Hand-over after the visit to a protein laboratory that stains gels, washes blots and grows cells in dishes. They want a waving platform shaker: a bench mixer whose flat platform tips so that its low point travels round the edge and the liquid follows as a slow wave, without foam. Other laboratories have asked for the same. Plan on 2,000 a year.

What they need:

- A flat platform of at least 300 × 230 mm, for two 150 mm dishes end to end. Vessels are simply set down and must not slide at full tilt.
- 2 kg of vessels and liquid. People put dishes down anywhere, so the full load at one end must not make the powered machine lose its position. With the power off, 2 kg within 30 mm of the centre must stay where it is.
- Tilt from level to at least 18° in every direction, and 2 to 25 waves a minute. Both are changed on the panel while it runs. Timed runs last up to 72 hours, unattended.
- Bench space of 330 mm wide by 480 mm deep with the platform moving, cord not counted. The shelf above is 280 mm over the bench; the empty platform must pass under it.
- One person carries it between rooms: 7 kg at most.
- Someone will lean a hand on the platform's front edge. Take 100 N; nothing may stay bent.
- It works in a cold room at 4 °C and a warm room at 50 °C.
- 230 V, earthed, with the laboratory's own IEC 60320 C13 cords.
- Buffer gets spilled daily, and everything is wiped with 70% ethanol. Liquid must not reach the drive or the mains. The surface under the vessels must come out for washing without tools.

The designer's answer:

**What tips the platform**

The load is 2 kg, or 20 N. Set down at the end of the platform, about 160 mm out, it turns the platform with 20 × 0.16 = 3.2 N m. Off centre by 30 mm with the power off, it is 0.6 N m. The leaning hand is another matter: 100 N at 165 mm is 16.5 N m. I don't want a drive that strong under people's fingers, so the hand has to end up on a mechanical stop. I design for 19° and 30 waves a minute, so that the customer's settings stay off the ends of the range.

The simplest drive is one motor turning an inclined pin under the platform. The pin's angle then fixes the tilt, and changing it during a run needs a second mechanism inside the rotating part. I drop that. Instead the tray stands on a universal joint on a central post. The joint carries the weight and stops the tray from spinning. Two pushrods, each with its own crank and stepper motor, tip it about the joint's two axes. The cranks swing a quarter cycle apart; their amplitude sets the tilt and their frequency the speed.

Each rod acts 25 mm from the pivot. For 19° it must move 25 × sin 19° = 8.1 mm each way. A crank of 11 mm throw does that within about 48° either side of level, short of its dead centre.

A bare NEMA 17 stepper of 0.42 N m would give 0.42 × 25/11 = 0.95 N m at the tray, under a third of what is needed. With a 27:1 planetary gearbox I can run it at 0.42 A instead of its rated 1.7 A: 0.42 × 0.42/1.7 × 27 = 2.8 N m, about 2.25 after losses. At the level tray that is 2.25 × 25/11 = 5.1 N m. Level is the worst place, because the lever ratio rises with tilt. The peak motor speed is 0.84 rad × 3.14 /s × 27 = 71 rad/s, or about 680 rpm. The gearbox also holds the tray with the power off: I estimate 15 N mm of motor detent, and 61 times that is 0.9 N m.

**Under the shelf, over the cover**

The housing is 413 × 248 mm, with its panel sloping down 23° in front of the tray. The tray is 274 × 350 mm and overhangs it at the sides and the rear. The pivot lies 144 mm above the bench and the tray's underside 25.5 mm above the pivot. The tightest spot is over the cover's top corners, 200 mm out and 70 mm below the pivot. The gap there is 25.5 − 200 sin 19° + 70 cos 19° = 27 mm; a finger needs 25 mm (ISO 13854). With the pivot 13 mm lower and 20° of tilt it would close to 11 mm, and I estimate that the motors stall there at about 45 N. So the control ends the tilt at 19°. At the 21° stop the gap is 19 mm, and only the control keeps the motors from driving the tray there. Once a hand has made one slip, its count is wrong, so the software must find level again at the home sensors before it tilts further; that isn't shown yet. Upward, a corner reaches 144 + 222 sin 19° + 38.5 cos 19° = 253 mm.

The stop is a steel disc, 75 mm across, on top of the post. The cast carrier under the tray has a round skirt that lands on it at 21° in any direction, 34 mm from the axis. The leaning hand makes 100 × 164/34 = 480 N there. The 20 mm steel post sees 16.4 N m on at least 680 mm³ of section modulus at its drilled foot, or 24 MPa.

**Keeping buffer away from the mains**

A fixed collar round the joint would need an open gap for 19° of swing in every direction, and spills would run in. I use a closed rubber bellows, 113 mm across with five folds. A steel ring clamps its foot to the deck. Its closed top is the gasket between carrier and tray, and the tray screws end in blind threads.

Four smaller boots stand 88 mm from the centre. They are springs of six folds: each pulls an estimated 6.4 N at full tilt, so a pair gives 2 × 6.4 × 0.088 = 1.1 N m toward level. A load too far out for the unpowered motors then sinks against rubber. Their clamps and stems are closed, so a boot that fills with liquid can't pass it into the housing. All five are EPDM, which takes water and ethanol.

The floor has four drains, and the power supply stands 7 mm above it. The keys lie under one bonded polyester film; a filter closes its display windows from below. A mode key lets two pairs of arrows serve three settings.

**Making 2,000 a year**

The base is die-cast A380 with walls of about 3 mm. A folded steel box would need some 17 standoffs welded in line for cover, supply and earth leads; the casting brings them along, if they have draft and are cored. The cover is injection moulded in flame-retardant PC-ABS, since mains runs beneath it. It outgrows the base by about 0.05 mm/m K × 0.413 m × 30 K = 0.6 mm, so the locating tongue has 0.7 mm of play at the sides and 1.1 mm at the ends.

The deck is laser-cut 1.5 mm steel, bonded into the cover with foam tape. The tray is 3 mm 5052 aluminium, punched and bent, with 13 mm rims and open corners that let liquid out. The drive bracket is 4 mm 5052, laser-cut and bent. The carrier is die cast. Yokes and cross are milled, because their bores must line up. Post, cranks, stems and clamps are turned, and mat, bellows and boots are moulded.

I buy the geared motors, rod ends, ball joints, bushes, optical home sensors, a 24 V 50 W supply and a fused C14 inlet.

**Order of assembly**

Feet, inlet, supply and earth leads go into the base. Post, disc, joint, carrier and rods form one unit. It is pinned to the bracket, which already carries motors, cranks and sensors, and the whole drive is screwed into the base. Bellows and boots are clamped to the deck, and the deck is bonded into the cover. The cover is plugged up lying in front of the base, on 250 mm leads, then lowered over the carrier, which passes the deck's 80 mm hole. Ten screws from below close the housing. The tray takes eight screws from above, and the mat drops in.

**Against the brief**

- Platform: met; the mat is 338 × 262 mm with 18 mm clipped corners, against 300 × 230 mm.
- Vessels stay put: to be tested wet. 19° needs a friction of 0.34, and about 0.38 at the raised end at 30 waves a minute.
- 2 kg at one end: met for holding, 5.1 against 3.2 N m, or 3.7 N m with the 2.3 kg I allow for. Torque at 680 rpm against the rubber is to be tested.
- Power off, 30 mm off centre: 0.9 against 0.6 N m by estimate with the tray level. At full tilt it is missed: the boots pull back with 1.1 N m and a load on the raised side adds 0.6 N m, more than the 1.3 N m that the motors then hold, so the tray creeps toward level. The boots must be softer: the motors' 1.3 N m less the load's 0.6 N m leaves 0.7 N m for them and the bellows, which pulls too. How soft is to be tested.
- Tilt: met, 19° in every direction against 18°.
- Speed, changes during a run and 72 hours unattended: the drive is sized for the speed; to be tested with the control software. Endurance isn't shown: 72 hours are up to 72 × 60 × 25 = 108,000 waves, for which fatigue of bellows and boots and wear of the bushes must be worked out and tested.
- Bench space: met. The tray swings out by at most 13 mm a side, which gives 300 × 438 mm of the 330 × 480 mm allowed.
- Shelf: met, 253 mm under 280 mm, so 27 mm stay free for a finger there too.
- Mass: met, 6.1 kg calculated, 7 kg allowed.
- 100 N on the front edge: met by calculation. Near the stop a powered motor's rod acts 6 mm from the shaft's axis, and 2.25 N m / 6 mm = 375 N would put about 150 MPa on a 3 mm bracket's section under the gearbox. A hand that makes the motor slip also works against the gearbox's losses, which can raise the force by half and would take that bracket past its yield of about 190 MPa. At 4 mm it sees 150 × 1.5 × (3/4)² = 127 MPa. A 2.5 mm tray would come close to yield at the rims of two bosses; 3 mm brings that down to about 190 × (2.5/3)² = 132 MPa. The home sensors stand on the bracket, 1 mm higher than on 3 mm sheet, so the motor shafts lie 1 mm higher too; otherwise vanes and cranks would touch the sensors.
- 4 to 50 °C: to be tested, above all the supply in the warm room.
- Mains: met with the C14 inlet, whose earth pin is wired to the base, as are supply and deck; the insulation of every unit is tested, and its earth bond must be too.
- Spills: no opening in tray or boots leads inside; to be tested with liquid. The inlet's flange has no gasket in the model yet and needs one.
- Washing: met; the mat lifts out by hand.
- Ethanol: open for the cover. Alcohol can crack PC-ABS under strain, so the strain at its screw bosses must be worked out and the grade tested in 70% ethanol.

The brief doesn't mention tipping, and the machine stands safely: 2 kg at the rear end stand about 65 mm past the feet and tip with 20 × 0.065 = 1.3 N m, while the machine's own weight holds with 60 × 0.1 = 6.0 N m. The hand on the front edge presses 205 − 165 = 40 mm inside the front feet.

The model that follows doesn't have the softer boots or the inlet's gasket yet. They hold up its release.

design.py (build123d, millimetres) builds the pieces and their assembly, and ends with product, the parts list, where each made piece names the folder of its shop programs. Its other words: bodies: what moves as one, the first standing still; joins: how the copies of a body hold; joints: a tree, each at 0 in the pose drawn; after: joints that move first; loose: taken away before the rest moves; flexible: thin and springy; stops: copies that meet at the end of a range; loops: pins that close a linkage; springs: their two ends; order: each copy with the way it comes from, and how far; show: about six seconds of the product at work; carries: the load of its use; yearly: how many are made in a year; spec: the ratings, loads, sizes and flows of such a product; harnesses: wires and cables with their ends, holds and runs, cut to length. Part 1 of 2:

FILE: design.py
from math import acos, atan2, cos, degrees, hypot, pi, radians, sin, tan

from build123d import *


UP, DOWN = (Align.CENTER, Align.CENTER, Align.MIN), (Align.CENTER, Align.CENTER, Align.MAX)
M3_CLEAR, M4_CLEAR, M5_CLEAR, EDGE = 3.4, 4.5, 5.5, 0.5
PITCH_OF, TAP_DRILL = {3: 0.5, 4: 0.7, 5: 0.8, 8: 1.25}, {3: 2.5, 4: 3.3, 5: 4.2}

# Housing; the origin lies on the bench, under the tray's pivot
HALF_W, REAR, NOSE = 124, 163, -250
REAR_R, NOSE_R, BOW = 9, 17, 9
BOTTOM_Z, SEAM_Z, TOP_Z = 10, 49, 74
KNEE, CREASE, SLOPE = -174, -160, 23  # where the seam and the top bend down, and by how much
WALL, REAR_WALL, REVEAL, REAR_LEAN = 3, 4, 0.5, 4
SIDE_PLAY, END_PLAY, CASE_HOLE = 0.75, 1.15, 4.7  # of the tongue and the case screws: the cover shrinks and grows more than the base
GATE = (10, 2.5)  # the land on the cover's back where its gate is cut off
FLOOR_Z = BOTTOM_Z + WALL
FLUTE_Y, FLUTE_PITCH, FLUTE_W = -4, 47.5, 12
FLUTE_FLOOR = [(9, 109.5), (24, 117.5), (39, 121.7)]  # z, x
FEET = [(x, y) for x in (-102, 102) for y in (100, -205)]
TOWERS = [(x, y, SEAM_Z) for x in (-103, 103) for y in (-143, -51, 44, 139)] + [(x, -224, 28) for x in (-86, 86)]  # case screws
RIBS_Y = (-112, 66)
DRAINS, DRAIN_D = [(x, y) for x in (-100, 100) for y in (-100, 80)], 4
INLET_X, INLET_Z, INLET_CUT, INLET_HOLES, INLET_FLANGE = -62, 30.5, (27.7, 32.6), 40, 3  # IEC 60320 C14 with fuse drawer, screwed on
SUPPLY_AT, SUPPLY_Z, SUPPLY_HOLES = (44, 112), 20, (74, 62)  # a 50 W unit, on bosses higher than the ribs; screws may enter it by 2
EARTHS, EARTH_Z = [(-88, 88), (-34, 149), (-30, -140)], 21  # for the inlet, the supply and the deck
SOUNDER, SOUND_HOLES = (68, -76), (68, -221)  # on the panel and in the floor
PAD_Z = FLOOR_Z + 1

# Deck
DECK_W, DECK_L, DECK_R, DECK_T, DECK_SINK = 216, 297, 6, 1.5, 1.2
DECK_GAP, LEDGE, TAPE_T = 0.7, 10, 1  # acrylic foam tape bonds and seals the deck all round
DECK_UNDER = TOP_Z - DECK_SINK
DECK_Z = DECK_UNDER + DECK_T
DECK_HOLE, BOOT_HOLE = 80, 8.5
DECK_EARTH, STUD_FLANGE, STUD_L = (-30, -126), 1, 8  # welded underneath

# Panel: x across, y up the slope from the crease
PANEL = Plane((0, CREASE, TOP_Z), x_dir=(1, 0, 0), z_dir=(0, -sin(radians(SLOPE)), cos(radians(SLOPE))))
FILM_W, FILM_TOP, FILM_TIP, FILM_BOW, FILM_T = 232, -4.5, -90.5, 7, 0.28  # 0.18 of polyester and its adhesive, as one layer
WINDOWS, WINDOW, WINDOW_R = [(-39, -40), (-5, -40)], (30, 14), 1.5
LAMP, LAMP_D = (-40, -28.5), 3
PIPE_HEAD, PIPE_L = 5, 7.5  # the lamp's light pipe lies in a hole of the filter
KEY, KEY_R, KEY_H = 11.5, 1.5, 0.6
SWITCH_H, KEY_TRAVEL = 9.5, 0.25  # a button ends 0.3 under its key
KEYS = {"run": (-50, -66, KEY), "mode": (-50, -79.5, KEY), "speed up": (-33, -59.5, KEY), "speed down": (-33, -73, KEY),
        "timer": (-16, -66, KEY), "time up": (1, -59.5, KEY), "time down": (1, -73, KEY), "standby": (21, -70.5, 14)}
FILTER_AT, FILTER, FILTER_T = (-22, -36), (72, 29), 0.5
BOARD_AT, BOARD, BOARD_R, BOARD_T, BOARD_DEPTH, BOARD_PILOT = (0, -50), (164, 74), 3, 1.6, 9.5, (2.3, 7)
BOARD_SCREWS = [(-64, -74), (-16, -80), (36, -74), (-60, -19), (28, -19), (76, -19)]

# Tray, about the pivot; it stands level, as its bellows and its four like boots are moulded, and tips when it runs
TILT, STOP_TILT = 19, 21  # the control ends the tilt at the first
PIVOT_Z, TRAY_Z = 144, 25.5  # high enough to leave a finger 25 mm between the tilted tray and the cover
TRAY_W, TRAY_L, TRAY_T, RIM, RIM_R, CORNER_GAP = 274, 350, 3, 13, 6, 0.3
TRAY_PCD, TRAY_BOSS, SINKS = 58, 9, {3: (3.4, 6.8), 4: (5.3, 9)}  # hole and countersink for ISO 10642
MAT_W, MAT_L, MAT_T, MAT_CLIP, RIB_PITCH, RIB_H = 262, 338, 3, 18, 3.2, 1

# Bellows and boots, 40 Shore A
BELLOWS_CREST, BELLOWS_ROOT, BELLOWS_WALL, BELLOWS_PITCH, BELLOWS_H = 56.5, 45, 1.5, 18.25, PIVOT_Z + TRAY_Z - DECK_Z
SQUEEZE, RING_D, RING_H, RING_PCD = 0.3, 96, 3, 87  # a ring clamps the bellows' foot to the deck
BOOT_CREST, BOOT_ROOT, BOOT_WALL, BOOT_PITCH, BOOT_R = 19, 9.5, 1, 14.6, 88
BOOTS = [(-BOOT_R, 0), (0, -BOOT_R), (BOOT_R, 0), (0, BOOT_R)]
SEAT_D, SEAT_T = 24, 2  # ISO 7093 washer M8
BOOT_LIP, CLAMP_D, CLAMP_T, SPIGOT_D, CLAMP_SHANK, CLAMP_RELIEF = 1.3, 22, 1.5, 17.6, 8.5, (6.4, 2)
CLAMP_KEY, CLAMP_PILOT = 4, (4.1, 5)  # a hex key holds the clamp against its nut
STEM_AF, STEM_HEX, STEM_D, STEM_HEAD, STEM_L, STEM_THREAD, BOOT_NECK, VENT = 14, 3, 6, 13, 13, 6.5, 4.5, 2
SPIGOT_H, STEM_NECK, BOOT_L = BOOT_LIP - SQUEEZE, BOOT_NECK - SQUEEZE, BELLOWS_H - SEAT_T - STEM_HEX

# Universal joint
YOKE_W, YOKE_T, EAR, YOKE_BACK, YOKE_BASE, YOKE_HOLES = 30, 14, 5, 17, 6, 10
CROSS, CROSS_H, PIN_D, PIN_HOLE, BUSH_D, BUSH_FLANGE = 17.8, 12, 5, 4.98, 7, 1
CARRIER_R, CARRIER_TOP, CARRIER_T, CARRIER_SINK, TRAY_THREAD, BALL_R, BALL_STUD = 38, TRAY_Z - BELLOWS_WALL, 3, 2.6, 9, 25, 14
SKIRT = (YOKE_BACK - CARRIER_R * sin(radians(STOP_TILT))) / cos(radians(STOP_TILT))  # its rim lands on the stop disc
DISC_D, DISC_T, DISC_HOLE, DISC_HOLES_R = 75, 6, 17, 23.5
POST_D, POST_HOLES, POST_THREAD = 20, 10, 12
DOWEL_D, DOWEL_L = 2.5, 16  # spring pins at both ends of the post set the tray square to the housing
FOOT_DOWELS, HEAD_DOWELS = [(0, -6.5), (0, 6.5)], [(0, -4.5), (0, 4.5)]

# Two drives, each with x toward its crank pin and z along its shaft from the pushrod's plane
AXLE_Z, CRANK_OFF, THROW = 45, 14, 11  # high enough for cranks and vanes to clear the home sensors
CRANK_D, CRANK_AT, CRANK_T, VANE_R, VANE_T = 32, 12, 10, 23, 1
VANE_AT, SENSOR_EAR, SENSOR_PEG, PEG_D = CRANK_AT - VANE_T / 2, 9.5, -3, 2
BRACKET_T, BRACKET_R, FLANGE_AT, FLANGE_FROM, FLANGE_TO, FLANGE_TOP = 4, 4, 25, -12, 52, 65
BRACKET_Z = PAD_Z + BRACKET_T
BRACKET_NUTS, CLINCH_HOLE = [(9, 31), (-31, -9), (-42, 42)], 5.4
MOTOR, MOTOR_L = 42.3, 40  # NEMA 17
GEARBOX_D, GEARBOX_L, GEARBOX_PILOT, GEARBOX_PCD = 42, 41.5, 25, 32  # planetary, 27:1; through it the motor's detent holds a loaded tray with the power off
SHAFT_D, SHAFT_L, FLAT, FLAT_L = 8, 22, 1, 16
EYE_L, SOCKET_L, ROD_L, LINK = 27, 22, 65, PIVOT_Z - AXLE_Z
POST_L = PIVOT_Z - YOKE_BACK - DISC_T - BRACKET_Z
UNITS = {"pitch": Plane((0, CRANK_OFF, AXLE_Z), x_dir=(0, 1, 0), z_dir=(1, 0, 0)), "roll": Plane((-CRANK_OFF, 0, AXLE_Z), x_dir=(-1, 0, 0), z_dir=(0, -1, 0))}
BALLS = {"pitch": (0, BALL_R, 0), "roll": (-BALL_R, 0, 0)}


def crank_angle(unit, pitch=0, roll=0):
    """The angle at which a unit's crank holds the tray at that tilt; 0 is level."""
    ball = UNITS[unit].to_local_coords((Location((0, 0, PIVOT_Z), (pitch, roll, 0)) * Pos(BALLS[unit])).position)
    spread = acos((ball.length ** 2 + THROW ** 2 - LINK ** 2) / (2 * THROW * hypot(ball.X, ball.Y)))
    return round(degrees(min(atan2(ball.Y, ball.X) - spread, atan2(ball.Y, ball.X) + spread, key=abs)), 2)


def level(side, rear, nose, z, knee=KNEE, slope=SLOPE):
    """The housing's outline, set in by side, rear and nose: a flat face behind the knee and a sloping one ahead of it."""
    w, tip = HALF_W - side, (NOSE + nose - knee) / cos(radians(slope))
    with BuildSketch(Plane.XY.offset(z)) as flat:
        Polygon((-w, knee), (w, knee), (w, REAR - rear), (-w, REAR - rear), align=None)
        fillet(flat.vertices().group_by(Axis.Y)[-1], REAR_R - rear)
    with BuildSketch(Location((0, knee, z), (slope, 0, 0))) as sloping:
        with BuildLine():
            Polyline((-w, tip + BOW), (-w, 0), (w, 0), (w, tip + BOW))
            ThreePointArc((w, tip + BOW), (0, tip), (-w, tip + BOW))
        make_face()
        fillet(sloping.vertices().group_by(Axis.Y)[0], NOSE_R - nose)
    faces = [flat.sketch.face(), sloping.sketch.face()]
    return faces, Wire([e for f in faces for e in f.edges() if abs(e.center().Y - knee) > 1])


def hull(*levels):
    """The smooth solid through several levels."""
    faces, wires = zip(*(level(*row) for row in levels))
    return Solid(Shell([*Shell.make_loft(wires).faces(), *faces[0], *faces[-1]])).fix()


def lean(z):
    return (SEAM_Z - z) * tan(radians(REAR_LEAN))


def boss(d, height, draft=1.5, mode=Mode.ADD):
    """A drafted boss or core pin that is d across at its tip; a negative height hangs down."""
    root = d / 2 + abs(height) * tan(radians(draft))
    return Cone(root, d / 2, abs(height), rotation=(0 if height > 0 else 180, 0, 0), align=UP, mode=mode)


def flutes(grow):
    """The six flutes of each side, grown by a wall for their pads."""
    with BuildPart() as cut:
        for k, (z, x) in enumerate(FLUTE_FLOOR):
            half = FLUTE_W / 2 + 0.8 * grow - 0.5 * k
            with BuildSketch(Plane.XY.offset(z + k * grow / 2)):
                Polygon((x - grow, -half), (x + 8, -half - 5), (x + 8, half + 5), (x - grow, half), align=None)
        loft()
    return [Location((0, FLUTE_Y + (k - 2.5) * FLUTE_PITCH, 0), (0, 0, turn)) * cut.part for k in range(6) for turn in (0, 180)]


def supply_screws():
    return [(SUPPLY_AT[0] + s * SUPPLY_HOLES[0] / 2, SUPPLY_AT[1] + t * SUPPLY_HOLES[1] / 2) for s in (-1, 1) for t in (-1, 1)]


def four(pcd):
    return [Vector(pcd / 2, 0).rotate(Axis.Z, 45 + 90 * k) for k in range(4)]


def post_screws():
    return [(s * POST_HOLES / 2, 0) for s in (-1, 1)]


INLET = Location((INLET_X, REAR - lean(INLET_Z), INLET_Z), (-90 - REAR_LEAN, 0, 180))
INLET_SCREWS = [INLET * hole for hole in GridLocations(INLET_HOLES, 0, 2, 1)]


def inlet_window():
    return Pos(INLET.position) * Box(INLET_CUT[0], 4 * WALL, INLET_CUT[1], mode=Mode.PRIVATE)


BASE_HOLES = [(4, FEET + EARTHS), (M4_CLEAR, BRACKET_NUTS), (M5_CLEAR, post_screws()), (M3_CLEAR, supply_screws())]


def make_base(tapped=True):
    window = inlet_window()
    with BuildPart() as room:
        add(hull((13, lean(FLOOR_Z) + REAR_WALL, 10, FLOOR_Z, KNEE, 0), (6.2, lean(29) + REAR_WALL, 6.8, 29, KNEE, 11), (3.5, lean(52) + REAR_WALL, 3.9, 52)))
        add(flutes(WALL), mode=Mode.SUBTRACT)
        for x, y, z in TOWERS:
            with Locations((x, y, BOTTOM_Z)):
                boss(12.6, z - BOTTOM_Z, 2, Mode.SUBTRACT)
        with Locations(*[(x, y, BOTTOM_Z) for x, y in FEET + EARTHS]):
            boss(10, EARTH_Z - BOTTOM_Z, 3, Mode.SUBTRACT)
        with Locations(*[(x, y, BOTTOM_Z) for x, y in supply_screws()]):
            boss(8, SUPPLY_Z - BOTTOM_Z, 3, Mode.SUBTRACT)
        with Locations(*[(x, y, BOTTOM_Z) for x, y in BRACKET_NUTS]):
            boss(16, PAD_Z - BOTTOM_Z, 10, Mode.SUBTRACT)
        with Locations((0, 0, BOTTOM_Z)):
            boss(POST_D + 2, PAD_Z - BOTTOM_Z, 10, Mode.SUBTRACT)
        fillet([e for wire in room.faces().sort_by(Axis.Z)[0].inner_wires() for e in wire.edges()], 0.8)
        with BuildSketch(Plane.YZ):
            with Locations(*[(y, FLOOR_Z) for y in RIBS_Y]):
                Trapezoid(3, 5, 87, align=(Align.CENTER, Align.MIN))
                Trapezoid(4.4, 0.8, 45, align=(Align.CENTER, Align.MIN))
        extrude(amount=HALF_W, both=True, mode=Mode.SUBTRACT)
    with BuildPart() as base:
        add(hull((10, lean(BOTTOM_Z), 7, BOTTOM_Z, KNEE, 0), (3.2, lean(27), 3.2, 27, KNEE, 11), (0, 0, 0, SEAM_Z)))
        fillet([e for e in base.edges().group_by(Axis.Z)[0] if abs(e.center().Y - KNEE) > 1], 4)
        add(hull(*[(SIDE_PLAY + lip, END_PLAY + lip, END_PLAY + lip, SEAM_Z + z) for lip, z in ((1.2, -1), (1.5, 2))]))  # the tongue that locates the cover
        add([room.part, *flutes(0), window], mode=Mode.SUBTRACT)
        for x, y, z in TOWERS:
            with Locations((x, y, BOTTOM_Z)):
                boss(8, z - WALL - BOTTOM_Z, 2, Mode.SUBTRACT)
                boss(CASE_HOLE, z - BOTTOM_Z, 2, Mode.SUBTRACT)
        with Locations((*SOUND_HOLES, BOTTOM_Z)):
            with PolarLocations(5.5, 6):
                boss(3, WALL, 3, Mode.SUBTRACT)
        with Locations(*[(x, y, BOTTOM_Z) for x, y in DRAINS]):
            boss(DRAIN_D, WALL, 3, Mode.SUBTRACT)
        if tapped:
            for d, places in BASE_HOLES:
                with Locations(*[(x, y, BOTTOM_Z) for x, y in places]):
                    Cylinder(d / 2, EARTH_Z - BOTTOM_Z, align=UP, mode=Mode.SUBTRACT)
            with Locations(*INLET_SCREWS):
                Cylinder(M3_CLEAR / 2, 2 * REAR_WALL + 1, mode=Mode.SUBTRACT)
    return base.part


def film_outline(grow=0):
    w, top, tip = FILM_W / 2 + grow, FILM_TOP + grow, FILM_TIP - grow
    with BuildSketch(mode=Mode.PRIVATE) as outline:
        with BuildLine():
            Polyline((-w, tip + FILM_BOW), (-w, top), (w, top), (w, tip + FILM_BOW))
            ThreePointArc((w, tip + FILM_BOW), (0, tip), (-w, tip + FILM_BOW))
        make_face()
        fillet(outline.vertices().group_by(Axis.Y)[0], 10 + grow)
        fillet(outline.vertices().group_by(Axis.Y)[-1], 4 + grow)
    return outline.sketch


def make_cover(drilled=True):
    down, along, rebate = (0, 0, -1), 1 / cos(radians(SLOPE)), DECK_SINK + TAPE_T
    with BuildPart() as room:
        add(hull((WALL - 0.1, WALL - 0.1, WALL - 0.1, SEAM_Z - 1), (4.1, 4.3, 3.7, 60, -167), (6, 6.5, 4.4, TOP_Z - WALL, CREASE + 0.6)))
        add(hull((1.2, 1.2, 1.2, SEAM_Z - 1.5), (1.55, 1.55, 1.55, SEAM_Z + 2.4)))  # rebate for the base's tongue
        with BuildSketch(Plane.XY.offset(TOP_Z)):
            RectangleRounded(DECK_W + 10, DECK_L + 10, DECK_R + 5)
        extrude(amount=-rebate - WALL, taper=20, mode=Mode.SUBTRACT)
        for x, y, z in TOWERS:
            with Locations((x, y, z + 23)):
                boss(7, -23, 0.6, Mode.SUBTRACT)
        for x, y in BOARD_SCREWS:  # square to the panel in front, upright behind
            for depth, up, length, width in ((BOARD_DEPTH, 0, 6.4, 6), (2, 1.7, 10.1, 6.3)):
                with BuildSketch(PANEL.offset(-depth)):
                    with Locations((x, y + up)):
                        SlotOverall(length, width, rotation=90)
            loft(mode=Mode.SUBTRACT)
    with BuildPart() as cover:
        add(hull((0, 0, 0, SEAM_Z + REVEAL), (1.3, 1.6, 0.7, 62, -167), (3.5, 4, 1.5, TOP_Z, CREASE)))
        top = cover.faces().sort_by(Axis.Z)[-1].edges() + cover.faces().filter_by(PANEL).sort_by(Axis.Z)[-1].edges()
        fillet([e for e in top if abs(e.center().Y - CREASE) > 1], 3)
        add(room.part, mode=Mode.SUBTRACT)
        with Locations((0, REAR, SEAM_Z + REVEAL)):
            Box(GATE[0], 1, GATE[1], align=(Align.CENTER, Align.MAX, Align.MIN))
        with BuildSketch(Plane.XY.offset(TOP_Z)):
            RectangleRounded(DECK_W + 2 * DECK_GAP, DECK_L + 2 * DECK_GAP, DECK_R + DECK_GAP)
        extrude(amount=-rebate, taper=3, mode=Mode.SUBTRACT)
        with BuildSketch(Plane.XY.offset(TOP_Z)):
            RectangleRounded(DECK_W - 2 * LEDGE, DECK_L - 2 * LEDGE, DECK_R)
        extrude(amount=-rebate - WALL, mode=Mode.SUBTRACT)
        with BuildSketch(PANEL):
            add(film_outline(0.3))
        extrude(amount=FILM_T * along, dir=down, mode=Mode.SUBTRACT)
        with BuildSketch(PANEL):
            with Locations((FILTER_AT[0], FILTER_AT[1] + 0.2)):
                RectangleRounded(FILTER[0] + 0.6, FILTER[1] + 1, 2)
        extrude(amount=(FILM_T + FILTER_T) * along, dir=down, mode=Mode.SUBTRACT)
        with BuildSketch(PANEL):
            with Locations(*[(x, y + 1) for x, y in WINDOWS]):
                Rectangle(WINDOW[0] + 1, WINDOW[1] + 2)
            for x, y, size in KEYS.values():
                with Locations((x, y)):
                    RectangleRounded(size, size, KEY_R)
            with Locations((LAMP[0], LAMP[1] + 0.8)):
                Circle(2.2)
        extrude(amount=WALL * along + 0.1, dir=down, mode=Mode.SUBTRACT)
        for x, y, z in TOWERS:
            with Locations((x, y, z)):
                boss(2.5, 20.8 if y > KNEE else 16.5, 0.5, Mode.SUBTRACT)
        if drilled:
            with Locations(*[PANEL.location * Pos(x, y, -BOARD_DEPTH) for x, y in BOARD_SCREWS]):
                Cylinder(BOARD_PILOT[0] / 2, BOARD_PILOT[1], align=UP, mode=Mode.SUBTRACT)
    return cover.part


def make_deck():
    with BuildPart() as deck:
        with BuildSketch():
            RectangleRounded(DECK_W, DECK_L, DECK_R)
            Circle(DECK_HOLE / 2, mode=Mode.SUBTRACT)
            with Locations(*BOOTS):
                Circle(BOOT_HOLE / 2, mode=Mode.SUBTRACT)
            with Locations(*four(RING_PCD)):
                Circle(M3_CLEAR / 2, mode=Mode.SUBTRACT)
        extrude(amount=DECK_T)
    return deck.part


def make_deck_tape():
    with BuildPart() as tape:
        with BuildSketch():
            RectangleRounded(DECK_W, DECK_L, DECK_R)
            RectangleRounded(DECK_W - 2 * LEDGE, DECK_L - 2 * LEDGE, DECK_R, mode=Mode.SUBTRACT)
        extrude(amount=TAPE_T)
    return tape.part


def key_pads():
    with BuildPart() as pads:
        with BuildSketch():
            for x, y, size in KEYS.values():
                with Locations((x, y)):
                    RectangleRounded(size + 2 * KEY_H, size + 2 * KEY_H, KEY_R + KEY_H)
        extrude(amount=KEY_H, taper=45)
    return pads.part


def film_blank():
    with BuildSketch() as blank:
        add(film_outline())
        with Locations(*WINDOWS):
            RectangleRounded(*WINDOW, WINDOW_R, mode=Mode.SUBTRACT)
        with Locations(LAMP):
            Circle(LAMP_D / 2, mode=Mode.SUBTRACT)
    return blank.sketch


def make_film():
    with BuildPart() as film:
        extrude(film_blank(), FILM_T)
        add(Pos(0, 0, FILM_T) * key_pads())  # embossed
        add(key_pads(), mode=Mode.SUBTRACT)
    return film.part


def make_filter():
    with BuildPart() as pane:
        with BuildSketch():
            RectangleRounded(*FILTER, 2)
            with Locations(Vector(LAMP) - FILTER_AT):
                Circle(PIPE_HEAD / 2 + 0.3, mode=Mode.SUBTRACT)
        extrude(amount=FILTER_T)
    return pane.part


def make_board():
    with BuildPart() as board:
        with BuildSketch():
            with Locations(BOARD_AT):
                RectangleRounded(*BOARD, BOARD_R)
            with Locations(*BOARD_SCREWS):
                Circle(1.6, mode=Mode.SUBTRACT)
        extrude(amount=BOARD_T)
    return board.part


def make_tray():
    bend = 2 * TRAY_T
    with BuildPart() as tray:
        Box(TRAY_W - 2 * bend, TRAY_L - 2 * bend, TRAY_T, align=UP)
        for turn, out, length in ((0, TRAY_W, TRAY_L), (90, TRAY_L, TRAY_W), (180, TRAY_W, TRAY_L), (270, TRAY_L, TRAY_W)):
            side = Plane.XY.rotated((0, 0, turn)).location
            with BuildSketch(side * Plane.XZ.location):
                with Locations((out / 2 - bend, bend)):
                    Circle(bend)
                    Circle(TRAY_T, mode=Mode.SUBTRACT)
                    Rectangle(bend, bend, align=(Align.MIN, Align.MAX), mode=Mode.INTERSECT)
            extrude(amount=length / 2 - bend, both=True)
            with BuildSketch(side * Plane.YZ.offset(out / 2 - TRAY_T).location) as rim:
                with Locations((0, bend)):
                    Rectangle(length - 2 * (TRAY_T + CORNER_GAP), RIM - bend, align=(Align.CENTER, Align.MIN))
                fillet(rim.vertices().group_by(Axis.Y)[-1], RIM_R)
            extrude(amount=TRAY_T)
        for (hole, sink), places in ((SINKS[4], four(TRAY_PCD)), (SINKS[3], BOOTS)):
            with Locations((0, 0, TRAY_T)), Locations(*places):
                CounterSinkHole(hole / 2, sink / 2, counter_sink_angle=90)
    return tray.part


def make_mat():
    with BuildPart() as mat:
        Box(MAT_W, MAT_L, MAT_T - RIB_H, align=UP)
        with BuildSketch(Plane.XZ):
            with Locations((0, MAT_T - RIB_H / 2)):
                with GridLocations(RIB_PITCH, 0, int(MAT_W / RIB_PITCH), 1):
                    Trapezoid(2.4, RIB_H, 55)
        extrude(amount=MAT_L / 2, both=True)
        with BuildSketch() as plan:
            Rectangle(MAT_W, MAT_L)
            chamfer(plan.vertices(), MAT_CLIP)
        extrude(amount=MAT_T, mode=Mode.INTERSECT)
    return mat.part


def folds(crest, root, crest_r, root_r, first, pitch, count):
    """Ring folds as arcs in (r, z), each by its start, apex and end; straight flanks join them."""
    across = crest - crest_r - root - root_r
    a = atan2(pitch / 2, -across) - acos((crest_r + root_r) / hypot(across, pitch / 2))
    turns = [(*((root, -root_r) if k % 2 else (crest, crest_r)), first + k * pitch / 2) for k in range(2 * count - 1)]
    return [[(apex - r + r * cos(a), z - abs(r) * sin(a)), (apex, z), (apex - r + r * cos(a), z + abs(r) * sin(a))] for apex, r, z in turns]


def draw_folds(arcs):
    for arc in arcs:
        ThreePointArc(*arc)
    for below, above in zip(arcs, arcs[1:]):
        Line(below[-1], above[0])
    return arcs[0][0], arcs[-1][-1]


def ring(*profile):
    """A body of revolution about z from (r, z) corners."""
    with BuildPart(mode=Mode.PRIVATE) as body:
        with BuildSketch(Plane.XZ):
            Polygon(*profile, align=None)
        revolve(axis=Axis.Z)
    return body.part


def make_bellows():
    skins = [folds(BELLOWS_CREST - t, BELLOWS_ROOT - t, 4.2 - t, 1.5 + t, 9, BELLOWS_PITCH, 5) for t in (0, BELLOWS_WALL)]
    hole, foot, under = DECK_HOLE / 2, RING_D / 2, BELLOWS_H - BELLOWS_WALL
    with BuildPart() as bellows:
        with BuildSketch(Plane.XZ):
            with BuildLine():
                outer, inner = map(draw_folds, skins)
                Polyline(outer[-1], (CARRIER_R + 1, BELLOWS_H), (0, BELLOWS_H), (0, under), (CARRIER_R + 0.5, under), inner[-1])  # its closed top is the gasket under the tray
                Polyline(outer[0], (foot + 1.1, 0), (foot, 0), (foot - SQUEEZE, -SQUEEZE), (foot - 2 + SQUEEZE, -SQUEEZE), (foot - 2, 0), (hole, 0),
                         (hole, BELLOWS_WALL), (foot + 0.5, BELLOWS_WALL), inner[0])  # a flange with a bead that seals on the deck
            make_face()
        revolve(axis=Axis.Z)
        for d, pcd, z in ((M3_CLEAR, RING_PCD, 0), (TRAY_BOSS + 0.2, TRAY_PCD, under)):
            with Locations((0, 0, z)), Locations(*four(pcd)):
                Cylinder(d / 2, BELLOWS_WALL, align=UP, mode=Mode.SUBTRACT)
    return bellows.part


def make_bellows_ring(tapped=True):
    with BuildPart() as clamp:
        Cylinder(RING_D / 2, RING_H, align=UP)
        Hole(DECK_HOLE / 2)
        if tapped:
            with Locations(*four(RING_PCD)):
                Hole(1.5)
    return clamp.part


def make_boot(vented=True):
    first, ledge = 5.5, BOOT_L - BOOT_NECK
    mouth, lip, bore, neck = SPIGOT_D / 2 - SQUEEZE, CLAMP_D / 2 + EDGE, STEM_D / 2 - 0.2, STEM_HEAD / 2 + EDGE
    skins = [folds(crest - t, BOOT_ROOT - t, 3.2 - t, 1.5 + t, first, BOOT_PITCH, 6) for crest, t in ((BOOT_CREST, 0), (BOOT_CREST - 1.6, BOOT_WALL))]  # blunt inside, to strip off the mandrel
    with BuildPart() as boot:
        with BuildSketch(Plane.XZ):
            with BuildLine():
                outer, inner = map(draw_folds, skins)
                Polyline(outer[0], (lip, 0), (mouth, 0), (mouth, BOOT_LIP), (lip, BOOT_LIP), inner[0])  # squeezed between clamp and seat
                Polyline(outer[-1], (neck + 1, ledge + 1.2), (neck, ledge + 2.2), (neck, BOOT_L), (bore, BOOT_L), (bore, ledge), (neck, ledge), inner[-1])  # buttoned onto its stem
            make_face()
        revolve(axis=Axis.Z)
        if vented:  # it breathes to the outside, under the tray
            with Locations((0, 0, first + 4.5 * BOOT_PITCH)):
                Cylinder(VENT / 2, 2 * BOOT_CREST, rotation=(90, 0, 0), mode=Mode.SUBTRACT)
    return boot.part


def make_boot_clamp():  # M8
    top, (relief_d, relief_w) = SPIGOT_H + CLAMP_T, CLAMP_RELIEF
    with BuildPart() as clamp:
        add(ring((0, -CLAMP_SHANK), (4 - EDGE, -CLAMP_SHANK), (4, EDGE - CLAMP_SHANK), (4, -relief_w), (relief_d / 2, -relief_w), (relief_d / 2, 0),
                 (SPIGOT_D / 2, 0), (SPIGOT_D / 2, SPIGOT_H), (CLAMP_D / 2, SPIGOT_H), (CLAMP_D / 2, top - EDGE), (CLAMP_D / 2 - EDGE, top), (0, top)))
        with Locations((0, 0, -CLAMP_SHANK)):
            Cylinder(CLAMP_PILOT[0] / 2, CLAMP_PILOT[1], align=UP, mode=Mode.SUBTRACT)
        with BuildSketch(Plane.XY.offset(-CLAMP_SHANK)):
            RegularPolygon(CLAMP_KEY / 2, 6, major_radius=False)
        extrude(amount=CLAMP_KEY, mode=Mode.SUBTRACT)
    return clamp.part


def make_boot_stem():
    head = -STEM_HEX - STEM_NECK
    with BuildPart() as stem:
        with BuildSketch():
            RegularPolygon(STEM_AF / 2, 6, major_radius=False)
        extrude(amount=-STEM_HEX)
        add(ring((0, 0), (STEM_D / 2, 0), (STEM_D / 2, head), (STEM_HEAD / 2, head), (STEM_HEAD / 2, head - 1), (STEM_D / 2 - EDGE, -STEM_L), (0, -STEM_L)))
        Cylinder(1.5, STEM_THREAD, align=DOWN, mode=Mode.SUBTRACT)
        Cylinder(TAP_DRILL[3] / 2, STEM_THREAD + 2, align=DOWN, mode=Mode.SUBTRACT)
    return stem.part


def make_yoke(hole, dowels=()):
    """Bores along x through the origin, the back below; hole is 4 where it is tapped."""
    with BuildPart() as yoke:
        with BuildSketch(Plane.YZ):
            Circle(YOKE_T / 2)
            Rectangle(YOKE_T, YOKE_BACK, align=(Align.CENTER, Align.MAX))
            Circle(BUSH_D / 2, mode=Mode.SUBTRACT)
        extrude(amount=YOKE_W / 2, both=True)
        with Locations((0, 0, YOKE_BASE - YOKE_BACK)):
            Box(YOKE_W - 2 * EAR, YOKE_T, YOKE_W, align=UP, mode=Mode.SUBTRACT)
            with GridLocations(YOKE_HOLES, 0, 2, 1):
                Hole(hole / 2, YOKE_BASE)
            for dowel in dowels:
                with Locations(dowel):
                    Hole(DOWEL_D / 2, YOKE_BASE)
    return yoke.part


def make_cross():
    with BuildPart() as cross:
        Box(CROSS, CROSS, CROSS_H)
        for turn in ((90, 0, 0), (0, 90, 0)):
            Cylinder(PIN_HOLE / 2, CROSS, rotation=turn, mode=Mode.SUBTRACT)
    return cross.part


def make_carrier(tapped=True):
    under = CARRIER_TOP - CARRIER_T
    with BuildPart() as room:
        add(ring((0, under), (CARRIER_R - 3.6, under), (CARRIER_R - 2.4, -SKIRT), (0, -SKIRT)))
        with BuildSketch(Plane.XY.offset(under)):
            RectangleRounded(YOKE_T + 6, YOKE_W - 6, 2.5)
            with Locations(*BALLS.values()):
                Circle(5.5)
        extrude(amount=BALL_STUD - under, taper=4, mode=Mode.SUBTRACT)
        with BuildSketch(Plane.XY.offset(under)):
            with PolarLocations(TRAY_PCD / 2 + 4, 4, 45):
                SlotCenterToCenter(8, 9)
        extrude(amount=-TRAY_THREAD - 1.5, taper=3, mode=Mode.SUBTRACT)
        fillet(room.faces().sort_by(Axis.Z)[-1].edges(), 0.8)
        with BuildSketch(Plane.XZ):  # a channel keys the yoke
            with Locations((0, YOKE_BACK)):
                Trapezoid(YOKE_T + 0.3, YOKE_BACK - BALL_STUD, 88, align=(Align.CENTER, Align.MAX))
        extrude(amount=YOKE_W / 2, both=True)
    with BuildPart() as carrier:
        add(ring((0, -SKIRT), (CARRIER_R, -SKIRT), (CARRIER_R - 0.7, CARRIER_TOP), (0, CARRIER_TOP)))
        fillet(carrier.edges().sort_by(Axis.Z)[-1], 1.5)
        add(room.part, mode=Mode.SUBTRACT)
        with Locations((0, 0, CARRIER_TOP)), Locations(*four(TRAY_PCD)):  # the tray seats on four bosses, and a land round each squeezes the bellows' top
            boss(TRAY_BOSS + 3.6, SQUEEZE, 30)
            boss(TRAY_BOSS, BELLOWS_WALL, 3)
        with BuildSketch(Plane.XY.offset(CARRIER_TOP)):
            SlotCenterToCenter(YOKE_HOLES, 9, rotation=90)
        extrude(amount=-CARRIER_SINK, taper=5, mode=Mode.SUBTRACT)
        with Locations((0, 0, TRAY_Z)), Locations(*four(TRAY_PCD), *BALLS.values()):  # cored for the drill
            boss(2.5, -TRAY_THREAD, 1.5, Mode.SUBTRACT)
        if tapped:
            with GridLocations(0, YOKE_HOLES, 1, 2):
                Hole(M4_CLEAR / 2)
            with Locations(*BALLS.values()):
                Hole(2.5)
            with Locations((0, 0, TRAY_Z)), Locations(*four(TRAY_PCD)):
                Hole(2, TRAY_THREAD)
                Hole(TAP_DRILL[4] / 2, TRAY_THREAD + 3)
    return carrier.part


def make_stop_disc(drilled=True):
    with BuildPart() as disc:
        with BuildSketch():
            Circle(DISC_D / 2)
            with Locations(*[unit.x_dir * DISC_HOLES_R for unit in UNITS.values()]):
                Circle(DISC_HOLE / 2, mode=Mode.SUBTRACT)
            with GridLocations(YOKE_HOLES, 0, 2, 1):
                Circle(M4_CLEAR / 2, mode=Mode.SUBTRACT)
        extrude(amount=DISC_T)
        if drilled:
            with Locations(*HEAD_DOWELS):
                Hole(DOWEL_D / 2)
    return disc.part


def make_post():
    with BuildPart() as post:
        Cylinder(POST_D / 2, POST_L, align=UP)
        chamfer(post.edges().filter_by(GeomType.CIRCLE), EDGE)
        for d, pitch, dowels, z in ((5, POST_HOLES, FOOT_DOWELS, 0), (4, YOKE_HOLES, HEAD_DOWELS, POST_L)):
            with Locations((0, 0, z)):
                with GridLocations(pitch, 0, 2, 1):
                    Cylinder(d / 2, 2 * POST_THREAD, mode=Mode.SUBTRACT)
                    Cylinder(TAP_DRILL[d] / 2, 2 * (POST_THREAD + 3), mode=Mode.SUBTRACT)
                with Locations(*dowels):
                    Cylinder(DOWEL_D / 2, 2 * (POST_THREAD + 2), mode=Mode.SUBTRACT)
    return post.part


def flange_face():
    """A flange of the bracket in its unit's frame, without its outline: what is cut out of it."""
    with BuildSketch(mode=Mode.PRIVATE) as holes:
        Circle(GEARBOX_PILOT / 2 + 0.05)
        with Locations(*four(GEARBOX_PCD)):
            Circle(2.15)
    return holes.sketch


def sensor_place(unit):
    at = UNITS[unit].from_local_coords((0, 0, VANE_AT))
    return Plane((at.X, at.Y, BRACKET_Z), x_dir=-UNITS[unit].z_dir, z_dir=(0, 0, 1)).location


def sensor_holes(x):
    return [(sensor_place(unit) * Pos(x, 0)).position for unit in UNITS]


def bracket_floor():
    edge = FLANGE_AT - BRACKET_R
    with BuildSketch(mode=Mode.PRIVATE) as floor:
        Polygon((edge, FLANGE_FROM), (edge, FLANGE_TO), (-FLANGE_TO, FLANGE_TO), (-FLANGE_TO, -edge), (-FLANGE_FROM, -edge), align=None)
        for d, places in ((CLINCH_HOLE, BRACKET_NUTS), (M5_CLEAR, post_screws())):
            with Locations(*places):
                Circle(d / 2, mode=Mode.SUBTRACT)
    return floor.sketch


def make_bracket():
    with BuildPart() as bracket:
        with BuildSketch(Plane.XY.offset(PAD_Z)):
            add(bracket_floor())
        extrude(amount=BRACKET_T)
        for d, places in ((3, sensor_holes(SENSOR_EAR)), (PEG_D, sensor_holes(SENSOR_PEG)), (DOWEL_D, FOOT_DOWELS)):
            with Locations(*places):
                Hole(d / 2)
        for unit in UNITS.values():
            across = Plane(unit.x_dir * FLANGE_FROM, x_dir=unit.z_dir, z_dir=unit.z_dir.cross(Vector(0, 0, 1)))
            with BuildSketch(across):
                with Locations((FLANGE_AT - BRACKET_R, BRACKET_Z + BRACKET_R)):
                    Circle(BRACKET_R + BRACKET_T)
                    Circle(BRACKET_R, mode=Mode.SUBTRACT)
                    Rectangle(10, 10, align=(Align.MIN, Align.MAX), mode=Mode.INTERSECT)
                with Locations((FLANGE_AT, BRACKET_Z + BRACKET_R)):
                    Rectangle(BRACKET_T, FLANGE_TOP - BRACKET_Z - BRACKET_R, align=Align.MIN)
            extrude(amount=FLANGE_TO - FLANGE_FROM, dir=unit.x_dir)
            with BuildSketch(unit.offset(FLANGE_AT)):
                add(flange_face())
            extrude(amount=BRACKET_T, dir=unit.z_dir, mode=Mode.SUBTRACT)
    return bracket.part


def make_crank():
    with BuildPart() as crank:
        Cylinder(CRANK_D / 2, CRANK_T, align=UP)
        chamfer(crank.edges().filter_by(GeomType.CIRCLE), EDGE)
        Hole(SHAFT_D / 2)
        with Locations((THROW, 0)):
            Hole(2.5)
        with Locations((0, 0, CRANK_T / 2)):  # the set screw bears on the shaft's flat
            Cylinder(2.5, CRANK_D / 2, rotation=(0, -90, 0), align=UP, mode=Mode.SUBTRACT)
    return crank.part


def make_vane():
    """It darkens the sensor on one side of level and leaves it open on the other; its edge is level."""
    with BuildPart() as vane:
        with BuildSketch():
            Circle(VANE_R)
            with Locations((0, SHAFT_D)):
                Rectangle(VANE_R, 2 * VANE_R, align=(Align.MIN, Align.MAX), mode=Mode.INTERSECT)
            Circle(SHAFT_D)
            Circle(SHAFT_D / 2 + 0.1, mode=Mode.SUBTRACT)
            with Locations((THROW, 0)):
                Circle(2.6, mode=Mode.SUBTRACT)
        extrude(amount=VANE_T)
    return vane.part


# Standard parts and bought units, to their catalogues' main sizes

def make_screw(d, length, head_d, head_h, key=0):
    with BuildPart() as screw:
        Cylinder(head_d / 2, head_h, align=UP)
        fillet(screw.edges().sort_by(Axis.Z)[-1], 0.4 if head_h == d else 0.6 * head_h)
        Cylinder(d / 2, length, align=DOWN)
        with BuildSketch(Plane.XY.offset(head_h)):
            if key:
                RegularPolygon(key / 2, 6, major_radius=False)
            else:
                Rectangle(d, d / 4)
                Rectangle(d / 4, d)
        extrude(amount=-0.6 * head_h, mode=Mode.SUBTRACT)
    return screw.part


def make_sunk_screw(d, length, key):
    head = 1.12 * d
    with BuildPart() as screw:
        add(ring((0, 0), (head, 0), (d / 2, d / 2 - head), (d / 2, -length), (0, -length)))
        with BuildSketch():
            RegularPolygon(key / 2, 6, major_radius=False)
        extrude(amount=-0.44 * d, mode=Mode.SUBTRACT)
    return screw.part


def make_nut(d, flats, height):
    with BuildPart() as nut:
        with BuildSketch():
            RegularPolygon(flats / 2, 6, major_radius=False)
            Circle(d / 2, mode=Mode.SUBTRACT)
        extrude(amount=height)
    return nut.part


def make_sleeve(bore, d, length):
    return ring((bore / 2, 0), (d / 2, 0), (d / 2, length), (bore / 2, length))


def make_stud():
    return ring((0, 0), (2.75, 0), (2.75, STUD_FLANGE), (2, STUD_FLANGE), (2, STUD_L), (0, STUD_L))


def make_earth_tab():
    with BuildPart() as tab:
        with BuildSketch():
            Circle(4)
            Rectangle(TAB_L, 6.3, align=(Align.MIN, Align.CENTER))
            Circle(2.15, mode=Mode.SUBTRACT)
        extrude(amount=RING_T)
    return tab.part


def make_light_pipe():
    return ring((0, 0), (PIPE_HEAD / 2, 0), (PIPE_HEAD / 2, -FILTER_T), (LAMP_D / 2, -FILTER_T), (LAMP_D / 2, -PIPE_L), (0, -PIPE_L))


def make_bush():
    return ring((PIN_D / 2 + 0.02, 0), (5.5, 0), (5.5, BUSH_FLANGE), (BUSH_D / 2, BUSH_FLANGE), (BUSH_D / 2, 5), (PIN_D / 2 + 0.02, 5))


def make_foot():  # without its moulded-in washer
    with BuildPart() as foot:
        add(ring((2.15, 0), (10, 0), (8.5, -10), (4.5, -10), (4.5, -2.8), (2.15, -2.8)))
        fillet(foot.edges().group_by(Axis.Z)[0].sort_by(SortBy.RADIUS)[-1], 1.1)
    return foot.part


def make_motor():
    with BuildPart() as motor:
        with Locations((0, 0, -GEARBOX_L)):
            Box(MOTOR, MOTOR, MOTOR_L, align=DOWN)
        chamfer(motor.edges().filter_by(Axis.Z), 4.5)
        Cylinder(GEARBOX_D / 2, GEARBOX_L, align=DOWN)
        Cylinder(GEARBOX_PILOT / 2, 2.5, align=UP)
        Cylinder(SHAFT_D / 2 + 0.03, 30, mode=Mode.SUBTRACT)
        with Locations(*four(GEARBOX_PCD)):
            Hole(2, 8)
    return motor.part


def make_motor_shaft():
    with BuildPart() as shaft:
        with Locations((0, 0, SHAFT_L)):
            Cylinder(SHAFT_D / 2, SHAFT_L + 14.8, align=DOWN)
        with Locations((SHAFT_D - FLAT, 0, SHAFT_L)):
            Box(SHAFT_D, SHAFT_D, FLAT_L, align=DOWN, mode=Mode.SUBTRACT)
    return shaft.part


def make_set_screw(d, length):
    with BuildPart() as screw:
        Cylinder(d / 2, length, align=DOWN)
        with BuildSketch():
            RegularPolygon(d / 4, 6, major_radius=False)
        extrude(amount=-d / 2, mode=Mode.SUBTRACT)
    return screw.part


def make_rod_end():
    with BuildPart() as eye:
        Cylinder(8, 6, rotation=(90, 0, 0))
        add(ring((0, 6.8), (3, 6.8), (4.5, 11), (4.5, EYE_L), (0, EYE_L)))
        with BuildSketch(Plane.XY.offset(EYE_L)):
            RegularPolygon(4.51, 6, major_radius=False)
        extrude(amount=-4)
        with Locations((0, 0, EYE_L)):
            Hole(2.5, 11)
        Sphere(5.58, mode=Mode.SUBTRACT)
    return eye.part


def make_rod_end_ball():
    with BuildPart() as ball:
        Sphere(5.55)
        Box(12, 12, 8, mode=Mode.INTERSECT)
        Hole(2.5)
    return ball.part


def make_ball_socket():
    with BuildPart() as socket:
        add(ring((0, 2.6), (5, 2.6), (6.3, 0), (6.3, -5), (4.5, -8), (4.5, -SOCKET_L), (2.5, -SOCKET_L), (2.5, 12 - SOCKET_L), (0, 12 - SOCKET_L)))  # its rim is swaged over the ball
        Sphere(4.53, mode=Mode.SUBTRACT)
    return socket.part


def make_ball_stud():
    with BuildPart() as stud:
        Sphere(4.5)
        Cylinder(2.2, BALL_STUD, align=UP)
        with BuildSketch(Plane.XY.offset(BALL_STUD)):
            RegularPolygon(4, 6, major_radius=False)
        extrude(amount=-4)
        with Locations((0, 0, BALL_STUD)):
            Cylinder(2.5, 8, align=UP)
        with BuildSketch(Plane.XY.offset(BALL_STUD + 8)):
            RegularPolygon(1.25, 6, major_radius=False)
        extrude(amount=-2.5, mode=Mode.SUBTRACT)
    return stud.part


def make_sensor():
    with BuildPart() as sensor:
        Box(12, 6.4, 10, align=UP)
        with Locations((0, 0, 3)):
            Box(3.4, 6.4, 7, align=UP, mode=Mode.SUBTRACT)
        with Locations((SENSOR_EAR - 1, 0)):
            Box(9, 6.4, 2.5, align=UP)
        with Locations((SENSOR_EAR, 0)):
            Hole(1.6)
        with Locations((SENSOR_PEG, 0)):
            Cylinder(PEG_D / 2 - 0.05, 1.5, align=DOWN)
    return sensor.part


def make_inlet():
    with BuildPart() as inlet:
        with BuildSketch() as flange:
            Polygon((15.5, -18), (27.5, 0), (15.5, 18), (-15.5, 18), (-27.5, 0), (-15.5, -18), align=None)
            fillet(flange.vertices().filter_by_position(Axis.Y, -1, 1), 12)
        extrude(amount=INLET_FLANGE)
        with BuildSketch():
            RectangleRounded(27.1, 31.6, 2.3)
        extrude(amount=-24)
        with Locations((0, 0, INLET_FLANGE)), GridLocations(INLET_HOLES, 0, 2, 1):
            CounterSinkHole(SINKS[3][0] / 2, SINKS[3][1] / 2, counter_sink_angle=90)
        with BuildSketch(Plane.XY.offset(INLET_FLANGE)):
            Polygon((-12.3, -3.3), (12.3, -3.3), (12.3, 8.3), (7.3, 13.3), (-7.3, 13.3), (-12.3, 8.3), align=None)
        extrude(amount=-16.5, mode=Mode.SUBTRACT)
        for x, y, length in ((-7, 3, 12.5), (7, 3, 12.5), (0, 7, 15.5)):  # IEC 60320 C14 pins; the earth pin leads
            with Locations((x, y, -14)):
                Box(2, 4, length, align=UP)
            with Locations((x, y, -32)):
                Box(0.8, 6.3, 9, align=UP)
        with BuildSketch(Plane.XY.offset(INLET_FLANGE)):  # fuse drawer
            with Locations((0, -10.2)):
                Rectangle(24, 8)
                Rectangle(23, 7, mode=Mode.SUBTRACT)
        extrude(amount=-1.5, mode=Mode.SUBTRACT)
    return inlet.part


def terminal(k):
    return -33.25 + 9.5 * k


def make_supply():  # without the flap over its terminals
    with BuildPart() as supply:
        Box(99, 82, 1.5, align=UP)
        with Locations((-8.5, 0)):
            Box(82, 82, 30, align=UP)
        with Locations((40, terminal(2))):
            Box(15, 49, 17, align=UP)
            with GridLocations(0, 9.5, 1, 6):
                Box(15, 1.5, 25, align=UP)
            with GridLocations(0, 9.5, 1, 5):
                Cylinder(3.3, 19.5, align=UP)
        with Locations((-8.5, 0, 30)):
            with GridLocations(8, 8, 8, 8):
                Hole(2.5, 1)
        with GridLocations(*SUPPLY_HOLES, 2, 2):
            Hole(1.5, 2.5)
    return supply.part


def make_tie_mount():
    with BuildPart() as mount:
        Box(19, 19, 1.5, align=UP)
        Box(9, 8, 4.6, align=UP)
        with Locations((0, 0, 1.5)):
            Box(9, 4, 1.8, align=UP, mode=Mode.SUBTRACT)
    return mount.part


def make_switch():
    with BuildPart() as switch:
        Box(6, 6, 3.5, align=UP)
        with Locations((0, 0, 3.5)):
            Hole(1.8, 1.05)
    return switch.part


def make_display():
    with BuildPart() as display:
        Box(*WINDOW, 7.2, align=UP)
        with BuildSketch(Plane.XY.offset(7.2)):
            for x in (-11.25, -3.75, 3.75, 11.25):
                with Locations((x, 0)):
                    with GridLocations(0, 4.2, 1, 3):
                        Rectangle(3.2, 0.8)
                    with GridLocations(4.4, 4.2, 2, 2):
                        Rectangle(0.8, 3.4)
        extrude(amount=-0.2, mode=Mode.SUBTRACT)
    return display.part

# Places; of each pair, the first belongs to the pitch drive and the second to the roll drive
FLIP = Rot(180, 0, 0)
TRAY = Pos(0, 0, PIVOT_Z)
ON_BOARD = PANEL.location * Pos(0, 0, -BOARD_DEPTH)
UNIT = [plane.location for plane in UNITS.values()]
MOTOR_AT = [unit * Pos(0, 0, FLANGE_AT + BRACKET_T) * Rot(0, 180, 0) for unit in UNIT]
VANE = [unit * Pos(0, 0, VANE_AT) * Rot(turn, 0, 0) * Pos(0, 0, -VANE_T / 2) for unit, turn in zip(UNIT, (0, 180))]
CRANK_PIN = [unit * Pos(THROW, 0) for unit in UNIT]
BALL = [TRAY * Pos(at) for at in BALLS.values()]
ROD = [Plane(pin.position, x_dir=plane.x_dir, z_dir=(0, 0, 1)).location for pin, plane in zip(CRANK_PIN, UNITS.values())]
ROD_TOP = (EYE_L + LINK - SOCKET_L + ROD_L) / 2
DOWELS = [Pos(x, y, PAD_Z) for x, y in FOOT_DOWELS] + [TRAY * Pos(x, y, YOKE_BASE - YOKE_BACK - DOWEL_L - 1) for x, y in HEAD_DOWELS]
TRUNNION = [TRAY * Rot(0, 90 * s, 0) for s in (-1, 1)] + [TRAY * Rot(90 * s, 0, 0) for s in (-1, 1)]
SUPPLY, STUD = Pos(*SUPPLY_AT, SUPPLY_Z) * Rot(0, 0, 180), Pos(*DECK_EARTH, DECK_UNDER) * FLIP
TIES = [Pos(-20, 42, BRACKET_Z) * Rot(0, 0, -90), Pos(-72, 48, FLOOR_Z), *[Pos(x, y, FLOOR_Z) for x in (-72, 72) for y in (-45, -126)]]
WASHER_T, RING_T, TAB_L = 0.5, 0.8, 15  # a ring terminal or a tab lies on each earth point
TAB = Pos(*EARTHS[2], EARTH_Z + WASHER_T)


if __name__ == "__main__":
    foot, boot, clamp, stem, bush, crank, vane = make_foot(), make_boot(), make_boot_clamp(), make_boot_stem(), make_bush(), make_crank(), make_vane()
    motor, motor_shaft, sensor, tie_mount = make_motor(), make_motor_shaft(), make_sensor(), make_tie_mount()
    rod_end, rod_end_ball, ball_socket, ball_stud = make_rod_end(), make_rod_end_ball(), make_ball_socket(), make_ball_stud()
    switch, button, display = make_switch(), Cylinder(1.75, 6.8, align=DOWN), make_display()
    pin_spacer, dowel, trunnion = make_sleeve(5.2, 8, CRANK_AT - VANE_T - 4), make_sleeve(1.5, DOWEL_D, DOWEL_L), Cylinder(PIN_D / 2, 12, align=UP)
    pan_m3x6, pan_m3x12, pan_m4x10 = make_screw(3, 6, 5.6, 2.4), make_screw(3, 12, 5.6, 2.4), make_screw(4, 10, 8, 3.1)
    sunk_m3x8, sunk_m3x10, sunk_m4x10 = make_sunk_screw(3, 8, 2), make_sunk_screw(3, 10, 2), make_sunk_screw(4, 10, 2.5)
    button_m4x10, button_m4x20 = make_screw(4, 10, 7.6, 2.2, 2.5), make_screw(4, 20, 7.6, 2.2, 2.5)
    cap_m5x16, cap_m5x25 = make_screw(5, 16, 8.5, 5, 4), make_screw(5, 25, 8.5, 5, 4)
    case_screw, board_screw, set_screw = make_screw(3.5, 16, 6.6, 2.9), make_screw(2.9, 8, 5.5, 2.4), make_set_screw(5, 10)
    nut_m3, nut_m5, nut_m8, seat = make_nut(3, 5.5, 2.4), make_nut(5, 8, 2.5), make_nut(8, 13, 4), make_sleeve(8.4, SEAT_D, SEAT_T)
    lock_washer = make_sleeve(4.3, 8, WASHER_T)  # without its teeth
    clinch_nut = ring((2, -0.9), (2.7, -0.9), (2.7, 0), (3.95, 0), (3.95, 2), (2, 2))
    pushrod = Cylinder(2.5, ROD_L, align=DOWN)
    assembly = Compound(children=[
        Location() * make_base(),  # Base-1
        Location() * make_cover(),  # Cover-1
        *[Pos(x, y, z - WALL) * FLIP * case_screw for x, y, z in TOWERS],  # Case screw
        *[Pos(x, y, BOTTOM_Z) * foot for x, y in FEET],  # Foot
        *[Pos(x, y, BOTTOM_Z - 2.8) * FLIP * pan_m4x10 for x, y in FEET],  # Foot screw
        Pos(0, 0, DECK_UNDER) * make_deck(),  # Deck-1
        Pos(0, 0, DECK_UNDER - TAPE_T) * make_deck_tape(),  # Deck tape-1
        STUD * make_stud(),  # Earth stud-1
        STUD * Pos(0, 0, STUD_FLANGE + WASHER_T + RING_T) * make_nut(4, 7, 3.2),  # Earth nut-1
        PANEL.location * Pos(0, 0, -FILM_T) * make_film(),  # Keypad film-1
        PANEL.location * Pos(*FILTER_AT, -FILM_T - FILTER_T) * make_filter(),  # Display filter-1
        PANEL.location * Pos(*LAMP, -FILM_T) * make_light_pipe(),  # Light pipe-1
        ON_BOARD * Pos(0, 0, -BOARD_T) * make_board(),  # Control board-1
        *[ON_BOARD * Pos(x, y, -BOARD_T) * FLIP * board_screw for x, y in BOARD_SCREWS],  # Board screw
        *[ON_BOARD * Pos(x, y) * display for x, y in WINDOWS],  # Display
        *[ON_BOARD * Pos(x, y) * switch for x, y, _ in KEYS.values()],  # Key switch
        *[ON_BOARD * Pos(x, y, SWITCH_H) * button for x, y, _ in KEYS.values()],  # Key button
        INLET * make_inlet(),  # Mains inlet-1
        *[at * Pos(0, 0, INLET_FLANGE) * sunk_m3x10 for at in INLET_SCREWS],  # Inlet screw
        *[at * Pos(0, 0, -REAR_WALL) * FLIP * nut_m3 for at in INLET_SCREWS],  # Inlet nut
        SUPPLY * make_supply(),  # Power supply-1
        *[Pos(x, y, BOTTOM_Z) * FLIP * pan_m3x12 for x, y in supply_screws()],  # Supply screw
        *[at * lock_washer for at in [*[Pos(x, y, EARTH_Z) for x, y in EARTHS], STUD * Pos(0, 0, STUD_FLANGE)]],  # Earth lock washer
        TAB * make_earth_tab(),  # Earth tab-1
        *[Pos(x, y, EARTH_Z + WASHER_T + RING_T) * pan_m4x10 for x, y in EARTHS],  # Earth screw
        *[at * tie_mount for at in TIES],  # Tie mount
        Location() * make_bracket(),  # Bracket-1
        *[Pos(x, y, BRACKET_Z) * clinch_nut for x, y in BRACKET_NUTS],  # Clinch nut
        *[Pos(x, y, BOTTOM_Z) * FLIP * pan_m4x10 for x, y in BRACKET_NUTS],  # Bracket screw
        *[at * motor for at in MOTOR_AT],  # Motor
        *[at * motor_shaft for at in MOTOR_AT],  # Motor shaft
        *[at * Pos(hole) * Pos(0, 0, BRACKET_T) * button_m4x10 for at in MOTOR_AT for hole in four(GEARBOX_PCD)],  # Motor screw
        *[at * Pos(0, 0, CRANK_AT) * crank for at in UNIT],  # Crank
        *[at * Pos(FLAT - SHAFT_D / 2 - 10, 0, CRANK_AT + CRANK_T / 2) * Rot(0, -90, 0) * set_screw for at in UNIT],  # Set screw
        *[at * vane for at in VANE],  # Vane
        *[sensor_place(u) * sensor for u in UNITS],  # Home sensor
        *[sensor_place(u) * Pos(SENSOR_EAR, 0, 2.5) * pan_m3x6 for u in UNITS],  # Sensor screw
        *[at * Pos(0, 0, 4) * pin_spacer for at in CRANK_PIN],  # Pin spacer
        *[at * Pos(0, 0, -4) * FLIP * cap_m5x25 for at in CRANK_PIN],  # Crank pin
        *[at * rod_end_ball for at in CRANK_PIN],  # Rod end ball
        *[at * rod_end for at in ROD],  # Rod end
        *[at * Pos(0, 0, ROD_TOP) * pushrod for at in ROD],  # Pushrod
        *[at * Pos(0, 0, z) * nut_m5 for at in ROD for z in (EYE_L, LINK - SOCKET_L - 2.5)],  # Lock nut
        *[at * Pos(0, 0, LINK) * ball_socket for at in ROD],  # Ball socket
        *[at * ball_stud for at in BALL],  # Ball stud
        Pos(0, 0, BRACKET_Z) * make_post(),  # Post-1
        *[Pos(x, y, BOTTOM_Z) * FLIP * cap_m5x16 for x, y in post_screws()],  # Post screw
        *[at * dowel for at in DOWELS],  # Post pin
        Pos(0, 0, BRACKET_Z + POST_L) * make_stop_disc(),  # Stop disc-1
        TRAY * make_yoke(M4_CLEAR, HEAD_DOWELS),  # Lower yoke-1
        *[Pos(0, 0, PIVOT_Z - YOKE_BACK + YOKE_BASE) * hole * button_m4x20 for hole in GridLocations(YOKE_HOLES, 0, 2, 1)],  # Yoke screw
        TRAY * make_cross(),  # Cross-1
        *[at * Pos(0, 0, YOKE_W / 2 - EAR - BUSH_FLANGE) * bush for at in TRUNNION],  # Bush
        *[at * Pos(0, 0, YOKE_W / 2 - 12) * trunnion for at in TRUNNION],  # Trunnion pin
        TRAY * Rot(180, 0, 90) * make_yoke(4),  # Upper yoke-1
        TRAY * make_carrier(),  # Carrier-1
        *[TRAY * Pos(0, 0, CARRIER_TOP - CARRIER_SINK) * hole * button_m4x10 for hole in GridLocations(0, YOKE_HOLES, 1, 2)],  # Carrier screw
        TRAY * Pos(0, 0, TRAY_Z) * make_tray(),  # Tray-1
        *[TRAY * Pos(at) * Pos(0, 0, TRAY_Z + TRAY_T) * sunk_m4x10 for at in four(TRAY_PCD)],  # Tray screw
        *[TRAY * Pos(x, y, TRAY_Z) * stem for x, y in BOOTS],  # Boot stem
